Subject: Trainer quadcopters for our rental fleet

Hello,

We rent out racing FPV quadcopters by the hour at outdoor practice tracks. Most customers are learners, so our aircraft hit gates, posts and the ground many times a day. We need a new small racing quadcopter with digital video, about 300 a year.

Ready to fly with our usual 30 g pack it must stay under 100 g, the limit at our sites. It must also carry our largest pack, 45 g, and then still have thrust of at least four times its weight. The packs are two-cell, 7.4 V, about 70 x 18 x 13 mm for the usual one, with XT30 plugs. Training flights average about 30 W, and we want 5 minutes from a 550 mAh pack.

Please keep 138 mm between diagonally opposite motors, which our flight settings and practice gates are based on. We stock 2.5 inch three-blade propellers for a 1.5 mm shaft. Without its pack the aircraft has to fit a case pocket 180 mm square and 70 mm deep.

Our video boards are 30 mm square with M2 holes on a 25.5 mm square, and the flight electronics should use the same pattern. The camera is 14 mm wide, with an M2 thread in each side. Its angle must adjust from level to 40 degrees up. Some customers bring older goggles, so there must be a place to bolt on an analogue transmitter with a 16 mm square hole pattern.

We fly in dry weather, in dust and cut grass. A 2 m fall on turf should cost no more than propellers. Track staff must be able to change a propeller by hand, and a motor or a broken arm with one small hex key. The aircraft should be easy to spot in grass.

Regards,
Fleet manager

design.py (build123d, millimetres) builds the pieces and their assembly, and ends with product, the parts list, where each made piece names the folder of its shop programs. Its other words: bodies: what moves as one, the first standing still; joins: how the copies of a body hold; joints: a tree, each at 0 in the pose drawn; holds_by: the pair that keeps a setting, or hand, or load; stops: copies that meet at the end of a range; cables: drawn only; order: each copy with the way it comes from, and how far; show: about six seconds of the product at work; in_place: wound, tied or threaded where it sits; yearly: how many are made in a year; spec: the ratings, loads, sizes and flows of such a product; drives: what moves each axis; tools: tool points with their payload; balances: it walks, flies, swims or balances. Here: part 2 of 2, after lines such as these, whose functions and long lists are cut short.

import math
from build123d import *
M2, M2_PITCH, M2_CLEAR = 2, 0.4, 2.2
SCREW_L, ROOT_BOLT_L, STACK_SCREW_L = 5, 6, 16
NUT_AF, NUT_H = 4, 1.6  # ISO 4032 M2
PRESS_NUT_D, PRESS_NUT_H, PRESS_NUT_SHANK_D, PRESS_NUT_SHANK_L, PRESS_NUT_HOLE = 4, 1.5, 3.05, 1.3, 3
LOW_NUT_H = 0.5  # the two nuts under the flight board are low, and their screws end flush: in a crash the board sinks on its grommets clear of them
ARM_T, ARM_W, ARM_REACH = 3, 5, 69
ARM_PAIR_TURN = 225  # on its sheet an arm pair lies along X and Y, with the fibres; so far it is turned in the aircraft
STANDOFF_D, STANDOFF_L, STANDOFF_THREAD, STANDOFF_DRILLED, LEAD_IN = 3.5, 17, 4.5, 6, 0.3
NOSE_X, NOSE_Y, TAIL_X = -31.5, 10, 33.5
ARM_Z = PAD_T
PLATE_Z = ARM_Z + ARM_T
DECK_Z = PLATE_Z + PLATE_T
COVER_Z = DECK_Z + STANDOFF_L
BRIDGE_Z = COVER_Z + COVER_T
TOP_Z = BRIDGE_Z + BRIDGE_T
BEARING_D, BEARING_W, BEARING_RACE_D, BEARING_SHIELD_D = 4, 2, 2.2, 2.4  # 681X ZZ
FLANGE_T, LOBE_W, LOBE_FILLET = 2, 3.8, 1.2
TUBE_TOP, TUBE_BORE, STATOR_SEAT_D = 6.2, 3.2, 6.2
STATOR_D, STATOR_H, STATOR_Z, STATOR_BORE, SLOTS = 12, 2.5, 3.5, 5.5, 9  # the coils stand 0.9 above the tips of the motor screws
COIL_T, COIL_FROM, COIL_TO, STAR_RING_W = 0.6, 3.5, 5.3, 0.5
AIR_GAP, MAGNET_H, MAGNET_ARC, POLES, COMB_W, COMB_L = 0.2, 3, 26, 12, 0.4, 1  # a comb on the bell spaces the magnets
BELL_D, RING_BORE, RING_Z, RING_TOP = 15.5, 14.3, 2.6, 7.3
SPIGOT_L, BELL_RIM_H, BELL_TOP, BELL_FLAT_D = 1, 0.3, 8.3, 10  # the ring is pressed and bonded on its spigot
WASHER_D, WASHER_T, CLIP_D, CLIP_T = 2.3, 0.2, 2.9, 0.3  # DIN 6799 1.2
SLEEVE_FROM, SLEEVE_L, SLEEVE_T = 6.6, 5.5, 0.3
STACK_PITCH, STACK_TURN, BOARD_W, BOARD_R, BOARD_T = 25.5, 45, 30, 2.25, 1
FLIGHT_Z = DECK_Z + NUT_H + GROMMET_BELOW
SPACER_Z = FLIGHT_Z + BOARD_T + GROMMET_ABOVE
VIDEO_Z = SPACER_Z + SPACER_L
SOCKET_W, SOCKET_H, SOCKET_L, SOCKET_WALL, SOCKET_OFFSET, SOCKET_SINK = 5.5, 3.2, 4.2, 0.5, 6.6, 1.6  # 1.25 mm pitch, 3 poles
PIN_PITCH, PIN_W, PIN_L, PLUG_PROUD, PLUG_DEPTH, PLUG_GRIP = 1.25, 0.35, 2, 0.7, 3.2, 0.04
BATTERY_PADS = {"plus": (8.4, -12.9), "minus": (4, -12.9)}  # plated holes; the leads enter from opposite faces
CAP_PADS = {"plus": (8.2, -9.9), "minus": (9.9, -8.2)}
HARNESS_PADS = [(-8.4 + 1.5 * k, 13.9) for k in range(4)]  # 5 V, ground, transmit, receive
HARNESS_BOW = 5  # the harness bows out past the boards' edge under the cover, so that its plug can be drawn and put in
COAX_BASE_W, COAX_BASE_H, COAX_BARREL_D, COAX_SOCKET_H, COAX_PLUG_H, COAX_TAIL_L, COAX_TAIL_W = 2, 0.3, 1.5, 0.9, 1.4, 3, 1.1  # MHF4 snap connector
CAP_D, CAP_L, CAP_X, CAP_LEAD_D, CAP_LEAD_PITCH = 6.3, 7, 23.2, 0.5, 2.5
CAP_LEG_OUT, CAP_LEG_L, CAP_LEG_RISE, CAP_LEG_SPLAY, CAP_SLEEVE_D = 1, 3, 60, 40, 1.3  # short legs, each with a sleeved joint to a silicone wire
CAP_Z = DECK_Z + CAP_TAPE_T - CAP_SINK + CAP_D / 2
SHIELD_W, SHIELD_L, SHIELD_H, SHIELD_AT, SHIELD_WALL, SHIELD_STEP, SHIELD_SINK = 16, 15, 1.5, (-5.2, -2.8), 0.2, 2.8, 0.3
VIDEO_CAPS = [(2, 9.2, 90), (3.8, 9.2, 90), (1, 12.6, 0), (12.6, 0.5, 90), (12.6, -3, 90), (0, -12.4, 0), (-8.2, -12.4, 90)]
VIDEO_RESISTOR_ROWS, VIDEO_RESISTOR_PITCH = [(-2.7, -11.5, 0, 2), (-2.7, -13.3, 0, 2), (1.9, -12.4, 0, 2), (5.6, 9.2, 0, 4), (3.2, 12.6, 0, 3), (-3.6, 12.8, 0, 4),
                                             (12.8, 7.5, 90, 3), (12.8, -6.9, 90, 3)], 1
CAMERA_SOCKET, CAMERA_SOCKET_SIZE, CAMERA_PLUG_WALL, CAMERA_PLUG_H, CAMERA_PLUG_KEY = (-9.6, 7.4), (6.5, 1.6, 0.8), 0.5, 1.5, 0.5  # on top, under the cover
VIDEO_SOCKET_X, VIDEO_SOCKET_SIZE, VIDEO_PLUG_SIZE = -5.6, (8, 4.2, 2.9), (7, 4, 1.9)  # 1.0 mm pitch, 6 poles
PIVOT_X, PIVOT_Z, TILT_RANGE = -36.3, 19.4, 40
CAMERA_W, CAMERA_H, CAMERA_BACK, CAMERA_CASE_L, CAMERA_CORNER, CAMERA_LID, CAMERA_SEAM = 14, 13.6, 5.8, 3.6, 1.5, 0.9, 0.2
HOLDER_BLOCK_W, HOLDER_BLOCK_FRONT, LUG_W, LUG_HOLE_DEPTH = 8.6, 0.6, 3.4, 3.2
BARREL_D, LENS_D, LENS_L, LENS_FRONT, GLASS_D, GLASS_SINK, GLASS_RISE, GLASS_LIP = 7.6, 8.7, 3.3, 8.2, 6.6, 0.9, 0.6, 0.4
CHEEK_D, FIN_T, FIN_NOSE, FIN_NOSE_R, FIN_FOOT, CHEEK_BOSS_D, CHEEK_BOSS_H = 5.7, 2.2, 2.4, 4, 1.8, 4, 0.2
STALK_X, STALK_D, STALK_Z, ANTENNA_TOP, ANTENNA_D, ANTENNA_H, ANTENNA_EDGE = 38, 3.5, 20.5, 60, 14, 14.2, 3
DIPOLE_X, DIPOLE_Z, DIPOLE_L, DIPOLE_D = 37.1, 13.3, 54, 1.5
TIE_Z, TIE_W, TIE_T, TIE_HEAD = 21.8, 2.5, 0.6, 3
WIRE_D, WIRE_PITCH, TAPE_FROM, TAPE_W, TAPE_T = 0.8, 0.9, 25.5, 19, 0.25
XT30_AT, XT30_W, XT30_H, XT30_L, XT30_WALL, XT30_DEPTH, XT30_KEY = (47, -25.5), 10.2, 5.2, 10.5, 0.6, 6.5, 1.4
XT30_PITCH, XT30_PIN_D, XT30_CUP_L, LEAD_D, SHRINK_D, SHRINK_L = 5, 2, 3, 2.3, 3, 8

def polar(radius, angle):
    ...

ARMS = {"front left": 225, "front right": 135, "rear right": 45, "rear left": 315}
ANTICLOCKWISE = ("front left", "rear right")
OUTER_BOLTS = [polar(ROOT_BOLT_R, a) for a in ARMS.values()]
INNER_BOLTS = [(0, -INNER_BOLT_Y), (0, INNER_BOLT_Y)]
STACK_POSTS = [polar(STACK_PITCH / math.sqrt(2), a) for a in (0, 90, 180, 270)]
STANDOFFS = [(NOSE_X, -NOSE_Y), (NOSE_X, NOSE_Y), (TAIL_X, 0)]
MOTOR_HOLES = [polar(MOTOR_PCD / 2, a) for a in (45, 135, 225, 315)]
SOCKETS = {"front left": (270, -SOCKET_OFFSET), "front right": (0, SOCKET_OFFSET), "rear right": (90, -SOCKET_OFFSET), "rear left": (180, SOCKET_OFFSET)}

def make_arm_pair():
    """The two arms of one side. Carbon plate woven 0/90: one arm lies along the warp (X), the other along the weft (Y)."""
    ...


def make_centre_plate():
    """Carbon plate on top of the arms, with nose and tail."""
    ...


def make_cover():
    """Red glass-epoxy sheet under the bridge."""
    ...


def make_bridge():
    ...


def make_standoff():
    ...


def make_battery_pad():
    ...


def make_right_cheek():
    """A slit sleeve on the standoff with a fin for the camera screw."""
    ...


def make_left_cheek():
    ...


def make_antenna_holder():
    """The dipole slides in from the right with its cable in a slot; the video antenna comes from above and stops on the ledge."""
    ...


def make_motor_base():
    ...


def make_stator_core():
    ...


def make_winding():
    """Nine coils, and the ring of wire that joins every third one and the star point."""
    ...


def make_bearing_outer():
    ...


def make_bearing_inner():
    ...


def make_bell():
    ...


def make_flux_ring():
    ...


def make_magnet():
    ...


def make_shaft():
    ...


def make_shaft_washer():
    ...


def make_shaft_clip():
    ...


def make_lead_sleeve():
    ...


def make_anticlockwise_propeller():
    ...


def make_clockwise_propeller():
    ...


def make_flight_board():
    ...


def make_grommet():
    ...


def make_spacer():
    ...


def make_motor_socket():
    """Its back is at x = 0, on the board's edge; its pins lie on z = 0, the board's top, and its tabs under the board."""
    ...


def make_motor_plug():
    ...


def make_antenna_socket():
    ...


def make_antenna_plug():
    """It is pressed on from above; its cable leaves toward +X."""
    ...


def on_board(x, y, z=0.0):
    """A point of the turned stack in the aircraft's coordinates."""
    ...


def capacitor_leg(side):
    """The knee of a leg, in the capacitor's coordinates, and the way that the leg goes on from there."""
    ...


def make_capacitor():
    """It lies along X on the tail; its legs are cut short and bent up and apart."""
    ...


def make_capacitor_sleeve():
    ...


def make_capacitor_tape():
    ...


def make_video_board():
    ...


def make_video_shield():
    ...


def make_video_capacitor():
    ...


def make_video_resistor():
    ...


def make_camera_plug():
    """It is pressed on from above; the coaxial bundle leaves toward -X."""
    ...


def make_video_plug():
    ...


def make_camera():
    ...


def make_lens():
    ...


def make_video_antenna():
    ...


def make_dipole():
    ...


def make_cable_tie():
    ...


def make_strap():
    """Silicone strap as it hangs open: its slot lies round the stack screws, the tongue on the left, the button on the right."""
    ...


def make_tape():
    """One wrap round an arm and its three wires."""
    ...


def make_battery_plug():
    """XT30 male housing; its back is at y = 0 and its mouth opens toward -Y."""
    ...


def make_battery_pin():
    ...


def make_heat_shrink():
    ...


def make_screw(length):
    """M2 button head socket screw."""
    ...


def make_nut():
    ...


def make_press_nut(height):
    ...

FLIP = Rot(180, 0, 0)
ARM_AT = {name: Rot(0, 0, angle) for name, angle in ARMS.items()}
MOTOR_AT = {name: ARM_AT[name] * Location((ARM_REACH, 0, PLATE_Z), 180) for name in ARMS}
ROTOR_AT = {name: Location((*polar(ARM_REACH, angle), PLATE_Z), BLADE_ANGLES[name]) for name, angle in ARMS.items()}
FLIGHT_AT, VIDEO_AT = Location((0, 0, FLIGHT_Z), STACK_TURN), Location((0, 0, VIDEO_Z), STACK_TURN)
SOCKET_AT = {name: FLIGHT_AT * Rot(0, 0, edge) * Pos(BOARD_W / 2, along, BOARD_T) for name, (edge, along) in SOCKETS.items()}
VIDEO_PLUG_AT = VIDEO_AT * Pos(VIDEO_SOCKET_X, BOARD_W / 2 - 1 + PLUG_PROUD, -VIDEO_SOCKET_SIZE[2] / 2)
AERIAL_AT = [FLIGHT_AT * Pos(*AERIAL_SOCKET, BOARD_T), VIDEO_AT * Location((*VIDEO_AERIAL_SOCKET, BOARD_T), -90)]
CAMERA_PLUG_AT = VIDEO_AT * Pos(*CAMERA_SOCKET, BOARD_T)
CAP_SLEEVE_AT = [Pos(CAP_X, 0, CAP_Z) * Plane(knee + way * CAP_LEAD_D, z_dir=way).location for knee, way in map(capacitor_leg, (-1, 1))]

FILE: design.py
VIDEO_RESISTORS = [Location((x, y, BOARD_T), turn) * Location((k * VIDEO_RESISTOR_PITCH, 0), 90) for x, y, turn, count in VIDEO_RESISTOR_ROWS for k in range(count)]
CAMERA_AT, XT30_PLACE = Pos(PIVOT_X, 0, PIVOT_Z), Pos(*XT30_AT, XT30_H / 2)
BEARING_ZS = (0, TUBE_TOP - BEARING_W)
MAGNET_Z = STATOR_Z + (STATOR_H - MAGNET_H) / 2
CHEEK_OUTSIDE = CAMERA_W / 2 + CHEEK_BOSS_H + FIN_T

if __name__ == "__main__":
    arm_pair, standoff, tape, sleeve = make_arm_pair(), make_standoff(), make_tape(), make_lead_sleeve()
    base, core, winding, outer, inner = make_motor_base(), make_stator_core(), make_winding(), make_bearing_outer(), make_bearing_inner()
    bell, flux_ring, magnet, shaft, washer, clip = make_bell(), make_flux_ring(), make_magnet(), make_shaft(), make_shaft_washer(), make_shaft_clip()
    anticlockwise, clockwise = make_anticlockwise_propeller(), make_clockwise_propeller()
    screw, root_bolt, stack_screw, nut = make_screw(SCREW_L), make_screw(ROOT_BOLT_L), make_screw(STACK_SCREW_L), make_nut()
    press_nut, low_nut = make_press_nut(PRESS_NUT_H), make_press_nut(LOW_NUT_H)
    grommet, spacer, socket, plug, video_cap = make_grommet(), make_spacer(), make_motor_socket(), make_motor_plug(), make_video_capacitor()
    pin, shrink, antenna_plug, cap_sleeve, video_resistor = make_battery_pin(), make_heat_shrink(), make_antenna_plug(), make_capacitor_sleeve(), make_video_resistor()
    motors, rotors = MOTOR_AT.values(), ROTOR_AT.values()
    assembly = Compound(children=[
        Pos(0, 0, PLATE_Z) * make_centre_plate(),  # Centre plate-1
        *[Location((0, 0, ARM_Z), ARM_PAIR_TURN + turn) * arm_pair for turn in (0, 180)],  # Arm pair
        *[Pos(x, y, DECK_Z) * press_nut for x, y in OUTER_BOLTS],  # Press nut
        *[Pos(x, y, DECK_Z) * low_nut for x, y in INNER_BOLTS],  # Low press nut
        *[Pos(x, y, ARM_Z) * FLIP * root_bolt for x, y in OUTER_BOLTS],  # Root bolt
        *[Pos(x, y, DECK_Z) * standoff for x, y in STANDOFFS],  # Standoff
        *[Pos(x, y, PLATE_Z) * FLIP * screw for x, y in STANDOFFS],  # Frame screw
        *[Pos(x, y, TOP_Z) * screw for x, y in STANDOFFS],  # Frame screw
        *[Pos(x, y, ARM_Z) * FLIP * screw for x, y in INNER_BOLTS],  # Frame screw
        Pos(0, 0, COVER_Z) * make_cover(),  # Cover-1
        Pos(0, 0, BRIDGE_Z) * make_bridge(),  # Bridge-1
        Location() * make_battery_pad(),  # Battery pad-1
        Location() * make_strap(),  # Battery strap-1
        *[at * base for at in motors],  # Motor base
        *[at * Pos(0, 0, STATOR_Z) * core for at in motors],  # Stator core
        *[at * Pos(0, 0, STATOR_Z) * winding for at in motors],  # Stator winding
        *[at * Pos(0, 0, z) * outer for at in motors for z in BEARING_ZS],  # Bearing outer ring
        *[at * Pos(0, 0, z) * inner for at in rotors for z in BEARING_ZS],  # Bearing inner ring
        *[at * Pos(x, y, -ARM_T) * FLIP * screw for at in motors for x, y in MOTOR_HOLES],  # Motor screw
        *[at * Pos(SLEEVE_FROM, 0, WIRE_PITCH / 2 + SLEEVE_T) * sleeve for at in motors],  # Lead sleeve
        *[at * bell for at in rotors],  # Rotor bell
        *[at * Pos(0, 0, RING_Z) * flux_ring for at in rotors],  # Flux ring
        *[at * Location((0, 0, MAGNET_Z), k * 360 / POLES) * magnet for at in rotors for k in range(POLES)],  # Magnet
        *[at * shaft for at in rotors],  # Motor shaft
        *[at * Pos(0, 0, -WASHER_T) * washer for at in rotors],  # Shaft washer
        *[at * Pos(0, 0, -WASHER_T - CLIP_T) * clip for at in rotors],  # Shaft clip
        *[ROTOR_AT[name] * Pos(0, 0, BELL_TOP) * anticlockwise for name in ARMS if name in ANTICLOCKWISE],  # Propeller CCW
        *[ROTOR_AT[name] * Pos(0, 0, BELL_TOP) * clockwise for name in ARMS if name not in ANTICLOCKWISE],  # Propeller CW
        *[at * Pos(TAPE_FROM, 0, ARM_Z) * tape for at in ARM_AT.values()],  # Arm tape
        *[Pos(x, y, PLATE_Z) * FLIP * stack_screw for x, y in STACK_POSTS],  # Stack screw
        *[Pos(x, y, DECK_Z) * nut for x, y in STACK_POSTS],  # Stack nut
        *[Pos(x, y, DECK_Z + NUT_H) * grommet for x, y in STACK_POSTS],  # Grommet
        *[Pos(x, y, SPACER_Z) * spacer for x, y in STACK_POSTS],  # Stack spacer
        *[Pos(x, y, VIDEO_Z + BOARD_T) * nut for x, y in STACK_POSTS],  # Top nut
        FLIGHT_AT * make_flight_board(),  # Flight board-1
        *[at * socket for at in SOCKET_AT.values()],  # Motor socket
        *[at * Pos(SOCKET_L, 0, 0) * plug for at in SOCKET_AT.values()],  # Motor plug
        Pos(CAP_X, 0, CAP_Z) * make_capacitor(),  # Capacitor-1
        *[at * cap_sleeve for at in CAP_SLEEVE_AT],  # Capacitor sleeve
        Pos(CAP_X + CAP_L / 2, 0, DECK_Z) * make_capacitor_tape(),  # Capacitor tape-1
        AERIAL_AT[0] * make_antenna_socket(),  # Antenna socket-1
        *[at * antenna_plug for at in AERIAL_AT],  # Antenna plug
        VIDEO_AT * make_video_board(),  # Video board-1
        VIDEO_AT * Pos(*SHIELD_AT, BOARD_T) * make_video_shield(),  # Video shield-1
        *[VIDEO_AT * Location((x, y, BOARD_T), turn) * video_cap for x, y, turn in VIDEO_CAPS],  # Video board chip
        *[VIDEO_AT * at * video_resistor for at in VIDEO_RESISTORS],  # Video board resistor
        VIDEO_PLUG_AT * make_video_plug(),  # Video plug-1
        CAMERA_PLUG_AT * make_camera_plug(),  # Camera plug-1
        Pos(NOSE_X, -NOSE_Y, DECK_Z) * make_left_cheek(),  # Left cheek-1
        Pos(NOSE_X, NOSE_Y, DECK_Z) * make_right_cheek(),  # Right cheek-1
        CAMERA_AT * make_camera(),  # Camera-1
        CAMERA_AT * Pos(GLASS_SINK - LENS_FRONT, 0, 0) * make_lens(),  # Camera lens-1
        *[CAMERA_AT * Rot(turn, 0, 0) * Pos(0, 0, CHEEK_OUTSIDE) * screw for turn in (90, -90)],  # Camera screw
        Pos(TAIL_X, 0, DECK_Z) * make_antenna_holder(),  # Antenna holder-1
        Pos(STALK_X, 0, STALK_Z) * make_video_antenna(),  # Video antenna-1
        Pos(DIPOLE_X, 0, DIPOLE_Z) * make_dipole(),  # Receiver antenna-1
        Pos(TAIL_X, 0, TIE_Z) * make_cable_tie(),  # Cable tie-1
        XT30_PLACE * make_battery_plug(),  # Battery plug-1
        *[XT30_PLACE * Pos(side * XT30_PITCH / 2, 0, 0) * pin for side in (1, -1)],  # Battery plug pin
        *[XT30_PLACE * Pos(side * XT30_PITCH / 2, 0, 0) * shrink for side in (1, -1)],  # Heat shrink
    ])


# ---------------------------------------------------------------- cables

def cable(d, finish, corners):
    """A cable along straight runs between corners, bent at three diameters' radius or more."""
    points = [Vector(c) for c in corners]
    runs = [b - a for a, b in zip(points, points[1:])]
    through = [(points[0], runs[0])]
    for corner, before, after in zip(points[1:], runs, runs[1:]):
        turn = math.radians(before.get_angle(after))
        reach = max(3.05 * d * math.tan(turn / 2), 0.15 * min(before.length, after.length, 10 * d))
        through.append((corner - before.normalized() * reach, before))
        if turn > 1.2:
            inward = (after.normalized() - before.normalized()).normalized()
            through.append((corner + inward * reach * math.tan(turn / 4), after.normalized() + before.normalized()))
        through.append((corner + after.normalized() * reach, after))
    through.append((points[-1], runs[-1]))
    rounded = lambda v: [round(c, 3) for c in v]
    return {"d": d, "finish": finish, "through": [["frame", rounded(p), rounded(way.normalized())] for p, way in through]}


def motor_wire(name, k):
    """Phase k of one motor: from its winding along the arm, under the near socket, round the side corner and into the far plug."""
    sx, sy = (math.copysign(1, c) for c in polar(1, ARMS[name]))
    aside, lying, pin = (k - 1) * WIRE_PITCH, PLATE_Z + WIRE_PITCH / 2, SOCKET_OFFSET + (k - 1) * PIN_PITCH
    on_arm = lambda r, z: ((r - aside) / math.sqrt(2), (r + aside) / math.sqrt(2), z)
    in_plug = lambda out: ((pin - out) / math.sqrt(2), (pin + out) / math.sqrt(2), FLIGHT_Z + BOARD_T)
    swerve, mouth = 16.4 + k * WIRE_PITCH, BOARD_W / 2 + SOCKET_L + PLUG_PROUD
    corners = [on_arm(ARM_REACH - 4.4, PLATE_Z + STATOR_Z - COIL_T), on_arm(ARM_REACH - 5.5, lying + SLEEVE_T), on_arm(ARM_REACH - SLEEVE_FROM - SLEEVE_L - 1, lying + SLEEVE_T),
               on_arm(ARM_REACH - SLEEVE_FROM - SLEEVE_L - 4, lying), on_arm(swerve * math.sqrt(2) - aside, lying), (11.5, swerve + 0.1, 9.7), (7.2, 19.6 + k * WIRE_PITCH, 11.4),
               (0.5, 21.2 + k * WIRE_PITCH, 11.4 if sx > 0 else 12.3), in_plug(mouth + 5.9), in_plug(mouth - PLUG_PROUD)]
    return cable(WIRE_D, "black rubber", [(sx * x, sy * y, z) for x, y, z in corners])


def harness_wire(k, finish):
    """From a pad of the flight board round the edge and up into the video plug."""
    (x, y), plug_x, plug_z = HARNESS_PADS[k], VIDEO_SOCKET_X - 2.5 + k, VIDEO_Z - VIDEO_SOCKET_SIZE[2] / 2
    lying, loop = FLIGHT_Z + BOARD_T + 0.3, BOARD_W / 2 + HARNESS_BOW
    return cable(0.6, finish, [on_board(x, y, lying), on_board(x, loop, lying), on_board(plug_x, loop, plug_z), on_board(plug_x, BOARD_W / 2 - 1 + PLUG_PROUD, plug_z)])


def ahead_of(place, x, z):
    """A point on the line along which a cable leaves its plug."""
    return (place * Pos(x, 0, z)).position


def camera_cable():
    """It hangs free behind the camera, in a bow that is as long at either end of the tilt."""
    end, z = -CAMERA_SOCKET_SIZE[0] / 2 - CAMERA_PLUG_WALL, CAMERA_PLUG_H / 2
    lead = cable(1.2, "black rubber", [(-24.5, -4, 16.5), (-21.5, -9, 19), ahead_of(CAMERA_PLUG_AT, end - 5, z), ahead_of(CAMERA_PLUG_AT, end, z)])
    lead["through"].insert(0, ["camera", [PIVOT_X + CAMERA_BACK, 0, PIVOT_Z], [1, 0, 0]])
    return lead


def aerial_cable(d, corners, plug_at):
    z = (COAX_BASE_H + COAX_PLUG_H) / 2
    return cable(d, "black plastic", [*corners, ahead_of(plug_at, COAX_TAIL_L + 3, z), ahead_of(plug_at, COAX_TAIL_L, z)])


def capacitor_wire(pole, finish, side):
    """From a leg, in a slack bow round the rear stack post, and down into its hole: the board floats free of the can."""
    knee, way = capacitor_leg(side)
    tip, hole = Vector(CAP_X, 0, CAP_Z) + knee + way * CAP_LEG_L, on_board(*CAP_PADS[pole], FLIGHT_Z + BOARD_T)
    bow = tip + way * 2
    return cable(WIRE_D, finish, [tip, bow, (16.5, side * 3.6, bow.Z), (hole.X, hole.Y, bow.Z), hole])


def battery_lead(pole, finish, z, corners, side):
    cup_x = XT30_AT[0] + side * XT30_PITCH / 2
    bend = (cup_x, XT30_AT[1] + SHRINK_L + 4.5, XT30_H / 2)
    return cable(LEAD_D, finish, [on_board(*BATTERY_PADS[pole], z), *corners, bend, (cup_x, XT30_AT[1] + XT30_CUP_L, XT30_H / 2)])


# Rails
#   VBAT  7.4 V (8.4 V full); 3 A hovering, 15 A lasting, 22 A for seconds at full throttle: two-cell pack -> XT30 (15 A, 30 A peak) -> 18 AWG pair ->
#         flight board (24 A), shunt, twelve power stages; 220 uF across it. It has no fuse: the processor reads voltage and current, and trims the throttle at 24 A
#   +5V   3 A step-down converter on the flight board -> the video board through the harness (1 A), and the 3.3 V regulator
#   +3V3  0.5 A regulator on the flight board, also fed by USB -> processors, low-side gates, gyro, barometer, log memory, receiver
# Loads and sensors
#   each motor: its own controller and three 12 A power stages -> socket -> three thin-wall 26 AWG wires; 0.15 ohm in all; position and speed from back-EMF
#                        rpm   thrust     torque   winding   duty   from the pack, all four with video
#         hovering    18,000   0.25 N   1.2 mN m     1.7 A   0.26    3 A   with the largest pack
#         rated       37,000   1.05 N   4.9 mN m     6 A     0.58   15 A   4 W in each winding
#         full        42,000   1.35 N   6.3 mN m     7.7 A   0.67   22 A   for seconds; five times the weight
#         The firmware holds the rotors to 42,000 rpm, ramps the duty so that no winding takes over 12 A, and shuts a stalled motor off.
#         It also limits the time above 2.5 A in a winding and 15 A from the pack; heating tests set both times.
#         The 1.25 mm plugs are listed at 2.5 A lasting on 26 AWG: that covers hovering and cruising; bursts exceed it, as on all craft of this class
#   camera: fed and read by the video board through the coaxial bundle; video antenna and receiver dipole: one coaxial cable each; all three are plugged in from above
#   stop: the radio's arming switch, or a lost link, shuts all power stages; pulling the XT30 isolates. There is no brake, fan or stop button
CABLES = [
    *[motor_wire(name, k) for name in ARMS for k in range(3)],
    battery_lead("plus", "#e0402a rubber", FLIGHT_Z + BOARD_T + LEAD_D / 2, [(21, -4.8, 14.5), (27, -6, 11), (38, -7.6, 7)], 1),
    battery_lead("minus", "black rubber", FLIGHT_Z - LEAD_D / 2, [(20, -7, 11.5), (28, -7, 6), (37, -9, 3.2)], -1),
    *[harness_wire(k, finish) for k, finish in enumerate(("red plastic", "black plastic", "white plastic", "grey plastic"))],
    camera_cable(),
    capacitor_wire("plus", "red rubber", -1),
    capacitor_wire("minus", "black rubber", 1),
    aerial_cable(0.9, [(STALK_X, 0, STALK_Z), (STALK_X, 0, 17.4), (STALK_X - 0.4, -6.2, 17.4), (27, -6.2, 19)], AERIAL_AT[1]),
    aerial_cable(0.8, [(DIPOLE_X, 0, DIPOLE_Z + DIPOLE_D / 2), (DIPOLE_X, 0, 16.8), (DIPOLE_X + 0.4, 6, 16.8), (27, 6.6, 15.5)], AERIAL_AT[0]),
]


# ---------------------------------------------------------------- product

def copies(piece, count, first=1):
    return [f"{piece}-{first + k}" for k in range(count)]


def of_motor(piece, n, each):
    """The copies of a piece that belong to motor n."""
    return copies(piece, each, (n - 1) * each + 1)


def male(length):
    return [{"male": True, "d": M2, "pitch": M2_PITCH, "from": [0, 0, 0], "to": [0, 0, -length]}]


def female(start, end):
    return {"male": False, "d": M2, "pitch": M2_PITCH, "from": list(start), "to": list(end)}


def bought(name, finish, material, grams, **more):
    return {"bought": name, "finish": finish, "material": material, "grams": grams, **more}


def put(what, way=(0, 0, 1), travel=30):
    return {"put": [what] if isinstance(what, str) else what, "from": [round(c, 4) for c in way], "travel": travel}


MOTORS = {name: n for n, name in enumerate(ARMS, 1)}
PROPELLERS = {"front left": "Propeller CCW-1", "front right": "Propeller CW-1", "rear right": "Propeller CCW-2", "rear left": "Propeller CW-2"}
PRESS_NUTS = copies("Press nut", len(OUTER_BOLTS)) + copies("Low press nut", len(INNER_BOLTS))
BELOW = (0, 0, -1)


# The pieces of one motor, which is bought whole, and how many it has of each
STATOR_PIECES = {"Motor base": 1, "Stator core": 1, "Stator winding": 1, "Bearing outer ring": 2}
ROTOR_PIECES = {"Rotor bell": 1, "Flux ring": 1, "Magnet": POLES, "Motor shaft": 1, "Shaft washer": 1, "Shaft clip": 1, "Bearing inner ring": 2}


def motor_copies(pieces, n):
    return [copy for piece, each in pieces.items() for copy in of_motor(piece, n, each)]


def motor_steps(n):
    return [put(motor_copies(STATOR_PIECES | ROTOR_PIECES, n), travel=15), put(of_motor("Motor screw", n, 4), BELOW, 10)]


def motor_joins(name, n):
    return [[PROPELLERS[name], f"Motor shaft-{n}", "press"],
            [f"Arm tape-{n}", f"Arm pair-{1 if 'left' in name else 2}", "glue"],  # by its own adhesive
            [f"Motor socket-{n}", "Flight board-1", "solder"], [f"Motor plug-{n}", f"Motor socket-{n}", "press"]]  # the plug's friction lock, undone by hand


def socket_way(name):
    return (*polar(1, SOCKETS[name][0] + STACK_TURN), 0)


def spin(turns):
    return {f"{name} rotor": 360 * turns * (1 if name in ANTICLOCKWISE else -1) for name in ARMS}


MOTOR = "brushless outrunner motor 1202.5, 9N12P, 11000 rpm/V, 7.4 V, 0.12 ohm, 6 A (12 A peak), sensorless, N52H magnets, balanced, 1.5 mm shaft"
PROPELLER = "three-blade propeller 2.5 x 1.2 inch, 1.5 mm T-mount"
VIDEO = "digital video transmitter module 5.8 GHz, 1080p60, 32 GB, 5 V 5 W, 25.5 mm pattern"
CAMERA = "FPV camera 14 mm, 1080p, 2.1 mm lens"
XT30 = "XT30U male battery plug 15 A (30 A peak) with heat-shrink"
CARBON = "phenolic laminate"  # the shop's nearest grade; the sheet to order is carbon-fibre epoxy plate woven 0/90, and glass-epoxy for the cover
FLEXIBLE = "PA12"

product = {
    "name": "Racing FPV quadcopter",
    "yearly": 300,
    "pieces": {
        "Centre plate": {"folder": "centre_plate", "material": CARBON, "finish": "#262626 plastic"},
        "Arm pair": {"folder": "arm_pair", "material": CARBON, "finish": "#1c1c1c plastic"},
        "Cover": {"folder": "cover", "material": CARBON, "finish": "#d81e2c plastic"},
        "Bridge": {"folder": "bridge", "material": CARBON, "finish": "#454545 plastic"},
        "Standoff": {"folder": "standoff", "material": "aluminium 6061-T6", "finish": "black anodised aluminium",
                     "threads": [female((0, 0, 0), (0, 0, STANDOFF_THREAD)), female((0, 0, STANDOFF_L), (0, 0, STANDOFF_L - STANDOFF_THREAD))]},
        "Battery pad": {"folder": "battery_pad", "material": "foam", "finish": "black foam"},
        "Left cheek": {"folder": "left_cheek", "material": FLEXIBLE, "finish": "#7a0f16 plastic"},
        "Right cheek": {"folder": "right_cheek", "material": FLEXIBLE, "finish": "#7a0f16 plastic"},
        "Antenna holder": {"folder": "antenna_holder", "material": FLEXIBLE, "finish": "black plastic"},
        "Flight board": {"folder": "flight_board", "material": "FR4", "finish": "black plastic"},
        "Motor base": bought(MOTOR, "black anodised aluminium", "aluminium 7075-T6", 0.5, threads=[female((x, y, 0), (x, y, FLANGE_T)) for x, y in MOTOR_HOLES]),
        "Stator core": bought(MOTOR, "#2f5a3a paint", "electrical steel M270-35A", 0.85),
        "Stator winding": bought(MOTOR, "copper", "copper", 0.65),
        "Rotor bell": bought(MOTOR, "#a01828 anodised aluminium", "aluminium 7075-T6", 0.45),
        "Flux ring": bought(MOTOR, "blackened steel", "free-cutting steel 11SMnPb30", 1),
        "Magnet": bought(MOTOR, "nickel", "neodymium", 0.06),
        "Motor shaft": bought(MOTOR, "stainless steel", "stainless steel 420", 0.2),
        "Bearing outer ring": bought(MOTOR, "stainless steel", "bearing steel 100Cr6", 0.09),
        "Bearing inner ring": bought(MOTOR, "stainless steel", "bearing steel 100Cr6", 0.03),
        "Shaft washer": bought(MOTOR, "brass", "brass C260", 0.005),
        "Shaft clip": bought(MOTOR, "blackened steel", "spring steel", 0.01, flexible=True),
        "Propeller CCW": bought(f"{PROPELLER}, anticlockwise", "clear", "PC", 0.7),
        "Propeller CW": bought(f"{PROPELLER}, clockwise", "clear", "PC", 0.7),
        "Lead sleeve": bought("heat-shrink sleeve 2.4 x 5.5", "#3a3a3a plastic", "rubber", 0.02),
        "Arm tape": bought("cloth harness tape 19 mm, bright orange", "#ff6a13 fabric", "fabric", 0.08),
        "Battery strap": bought("silicone battery strap 12 x 95 with button, bright orange", "#ff6a13 rubber", "silicone", 1.4),
        "Press nut": bought("knurled press nut M2", "stainless steel", "stainless steel 303", 0.15, threads=[female((0, 0, -PRESS_NUT_SHANK_L), (0, 0, PRESS_NUT_H))]),
        "Low press nut": bought("knurled press nut M2, flange 0.5 high", "stainless steel", "stainless steel 303", 0.08, threads=[female((0, 0, -PRESS_NUT_SHANK_L), (0, 0, LOW_NUT_H))]),
        "Root bolt": bought("button head socket screw M2x6, A2, thread lock", "stainless steel", "stainless steel 304", 0.2, threads=male(ROOT_BOLT_L)),
        "Frame screw": bought("button head socket screw M2x5, 10.9, thread lock", "blackened steel", "bolt steel 23MnB4", 0.17, threads=male(SCREW_L)),
        "Motor screw": bought("button head socket screw M2x5, 10.9, thread lock", "blackened steel", "bolt steel 23MnB4", 0.17, threads=male(SCREW_L)),
        "Camera screw": bought("button head socket screw M2x5, A2, nylon locking patch", "stainless steel", "stainless steel 304", 0.17, threads=male(SCREW_L)),
        "Stack screw": bought("button head socket screw M2x16, 10.9, thread lock", "blackened steel", "bolt steel 23MnB4", 0.38, threads=male(STACK_SCREW_L)),
        "Stack nut": {"bought": "ISO4032 M2", "finish": "blackened steel"},
        "Top nut": {"bought": "ISO4032 M2", "finish": "blackened steel"},  # both nuts of a stack screw are set with thread lock
        "Grommet": bought("silicone damping grommet M2", "black rubber", "silicone", 0.05),
        "Stack spacer": bought("nylon spacer 2.2x3.8x5", "black plastic", "PA6", 0.04),
        "Motor socket": bought("edge-mounted socket 1.25 mm pitch, 3 poles, keyed, with two solder tabs", "#efe9d8 plastic", "PA6", 0.07),
        "Motor plug": bought("crimp plug 1.25 mm pitch, 3 poles, keyed", "#efe9d8 plastic", "PA6", 0.05),
        "Capacitor": bought("electrolytic capacitor 220 uF 16 V low ESR 6.3x7", "black plastic", "aluminium 1050-H14", 0.45),
        "Capacitor sleeve": bought("heat-shrink sleeve 1.2 x 2.5", "black rubber", "rubber", 0.004),
        "Antenna socket": bought("coaxial socket MHF4", "gold", "phosphor bronze", 0.01),
        "Antenna plug": bought("coaxial plug MHF4, crimped on its antenna's cable", "gold", "phosphor bronze", 0.02),
        "Capacitor tape": bought("double-sided foam tape 1.5 mm, 5 x 6", "black foam", "foam", 0.01),
        "Video board": bought(VIDEO, "#25282a plastic", "FR4", 4.2),
        "Video shield": bought(VIDEO, "nickel", "nickel silver", 0.8),
        "Video board chip": bought(VIDEO, "#c9b48a plastic", "ceramic", 0.015),
        "Video board resistor": bought(VIDEO, "tin", "ceramic", 0.001),
        "Camera plug": bought("micro-coaxial plug, keyed, on the camera's cable", "nickel", "PA6", 0.04),
        "Video plug": bought("crimp plug 1.0 mm pitch, 6 poles", "white plastic", "PA6", 0.06),
        "Camera": bought(CAMERA, "black plastic", "PC", 1.75,
                         threads=[female((0, side * CAMERA_W / 2, 0), (0, side * (CAMERA_W / 2 - LUG_HOLE_DEPTH), 0)) for side in (-1, 1)]),
        "Camera lens": bought(CAMERA, "#101820 glass", "glass", 0.05),
        "Video antenna": bought("circular-polarised antenna 5.8 GHz on a coaxial stalk", "black plastic", "PC", 2),
        "Receiver antenna": bought("dipole antenna 2.4 GHz, sleeved", "white plastic", "PVC", 0.4),
        "Cable tie": bought("cable tie 2.5 mm", "black plastic", "PA6", 0.09),
        "Battery plug": bought(XT30, "#f2c21a plastic", "PA6", 0.35),
        "Battery plug pin": bought(XT30, "gold", "brass C360", 0.28),
        "Heat shrink": bought(XT30, "black rubber", "rubber", 0.03),
    },
    "bodies": {
        "frame": ["Centre plate-1"],
        **{f"{name} rotor": [*motor_copies(ROTOR_PIECES, n), PROPELLERS[name]] for name, n in MOTORS.items()},
        "camera": ["Camera-1", "Camera lens-1", *copies("Camera screw", 2)],
    },
    "joins": [
        *[[nut, "Centre plate-1", "press"] for nut in PRESS_NUTS],
        *[join for name, n in MOTORS.items() for join in motor_joins(name, n)],
        ["Battery pad-1", "Arm pair-1", "glue"], ["Battery pad-1", "Arm pair-2", "glue"], ["Battery strap-1", "Centre plate-1", "rests"],  # the strap is captive on two stack screws
        ["Capacitor tape-1", "Centre plate-1", "glue"], ["Capacitor-1", "Capacitor tape-1", "glue"],
        *[[sleeve, "Capacitor-1", "crimp"] for sleeve in copies("Capacitor sleeve", 2)],  # shrunk on
        ["Antenna socket-1", "Flight board-1", "solder"], ["Antenna plug-1", "Antenna socket-1", "press"],
        *[[plug, "Video board-1", "press"] for plug in ("Video plug-1", "Camera plug-1", "Antenna plug-2")],  # friction locks too
        ["Left cheek-1", "Standoff-1", "press"], ["Right cheek-1", "Standoff-2", "press"], ["Antenna holder-1", "Standoff-3", "press"],
        ["Video antenna-1", "Antenna holder-1", "press"],  # clamped: the cable tie draws the slit jaws shut
        ["Receiver antenna-1", "Antenna holder-1", "glue"], ["Cable tie-1", "Antenna holder-1", "tie"],
    ],
    "joints": [
        *[{"name": f"{name} rotor", "type": "hinge", "on": "frame", "moves": f"{name} rotor", "at": [*polar(ARM_REACH, angle), PLATE_Z + TUBE_TOP / 2], "axis": [0, 0, 1]}
          for name, angle in ARMS.items()],
        {"name": "camera tilt", "type": "hinge", "on": "frame", "moves": "camera", "at": [PIVOT_X, 0, PIVOT_Z], "axis": [0, 1, 0], "range": [0, TILT_RANGE],
         "holds_by": ["Camera-1", "Left cheek-1"]},
    ],
    "stops": [{"joint": "camera tilt", "at": at, "between": ["Camera-1", "Left cheek-1"]} for at in (0, TILT_RANGE)],
    # 0.87 mN m per ampere at 6 A and 12 A. At the top speed, 42,000 rpm, the propeller takes 6.3 mN m
    "drives": [{"joint": f"{name} rotor", "by": [f"Stator core-{n}", f"Flux ring-{n}"], "rated": 0.005, "peak": 0.01, "speed": 252000} for name, n in MOTORS.items()],
    "tools": [{"on": "Battery pad-1", "at": [0, 0, 0], "payload_kg": 0.045}],  # the largest two-cell pack, 850 mAh, which is not fitted
    "balances": True,
    "cables": CABLES,
    "order": [
        put("Centre plate-1"), put(PRESS_NUTS, travel=8), put("Arm pair-1", BELOW, 10), put("Arm pair-2", BELOW, 10),
        put(copies("Root bolt", len(OUTER_BOLTS)) + copies("Frame screw", len(INNER_BOLTS), 7), BELOW, 10),
        put(copies("Stack screw", 4), BELOW, 20), put(copies("Stack nut", 4), travel=20), put(copies("Standoff", 3), travel=10), put(copies("Frame screw", 3), BELOW, 10),
        put("Battery strap-1"), put("Battery pad-1", BELOW, 10),
        *[step for n in MOTORS.values() for step in motor_steps(n)],
        {"put": copies("Lead sleeve", 4), "in_place": "threaded"},
        # All soldering is done on the bench: the flight board goes in with its sockets, harness, capacitor and battery lead on it
        {"group": "flight board", "steps": [put("Flight board-1"), put("Antenna socket-1", travel=8), *[put(f"Motor socket-{n}", socket_way(name), 6) for name, n in MOTORS.items()],
                                            put("Capacitor-1", travel=10), {"put": copies("Capacitor sleeve", 2), "in_place": "threaded"},
                                            put(["Battery plug-1", *copies("Battery plug pin", 2), *copies("Heat shrink", 2)], travel=10), put(copies("Grommet", 4), travel=8)]},
        put("Capacitor tape-1", travel=10), put("@flight board", travel=25),
        *[put(f"Motor plug-{n}", socket_way(name), 6) for name, n in MOTORS.items()],
        {"put": copies("Arm tape", 4), "in_place": "wound"},
        # The dipole is plugged in while the flight board lies open
        {"group": "antenna holder", "steps": [put("Antenna holder-1"), put("Receiver antenna-1", (0, 1, 0), 40)]},
        put("@antenna holder", travel=25), put("Antenna plug-1", travel=8),
        put(copies("Stack spacer", 4), travel=15),
        put(["Video board-1", "Video shield-1", *copies("Video board chip", len(VIDEO_CAPS)), *copies("Video board resistor", len(VIDEO_RESISTORS))], travel=15),
        put(copies("Top nut", 4), travel=8), put("Video plug-1", (*polar(1, 90 + STACK_TURN), 0), 8),
        {"group": "camera", "steps": [put(["Camera-1", "Camera lens-1"]), put("Left cheek-1", (0, -1, 0), 10), put("Camera screw-1", (0, -1, 0), 10),
                                      put("Right cheek-1", (0, 1, 0), 10), put("Camera screw-2", (0, 1, 0), 10)]},
        # Camera and video antenna are plugged in before the cover goes on. The antenna hangs aside on its cable until the screw under its head is in
        put("@camera", travel=25), put("Camera plug-1", travel=8), put("Antenna plug-2", travel=8),
        put("Cover-1", travel=10), put("Bridge-1", travel=10), put(copies("Frame screw", 3, 4), travel=10), put("Video antenna-1", travel=15), {"put": ["Cable tie-1"], "in_place": "tied"},
        put(list(PROPELLERS.values()), travel=10),
    ],
    "show": [{"move": {"camera tilt": 30}, "seconds": 1}, {"move": spin(1), "seconds": 1.2}, {"move": spin(9), "seconds": 3, "steady": True},
             {"move": {**spin(10), "camera tilt": 0}, "seconds": 1.2}],
    "spec": {"grams": 58, "volts": 7.4, "watts": 30, "use": "outdoor", "mates": [["Flight board-1", "holes 25.5"], ["Cover-1", "holes 16"]]},
}
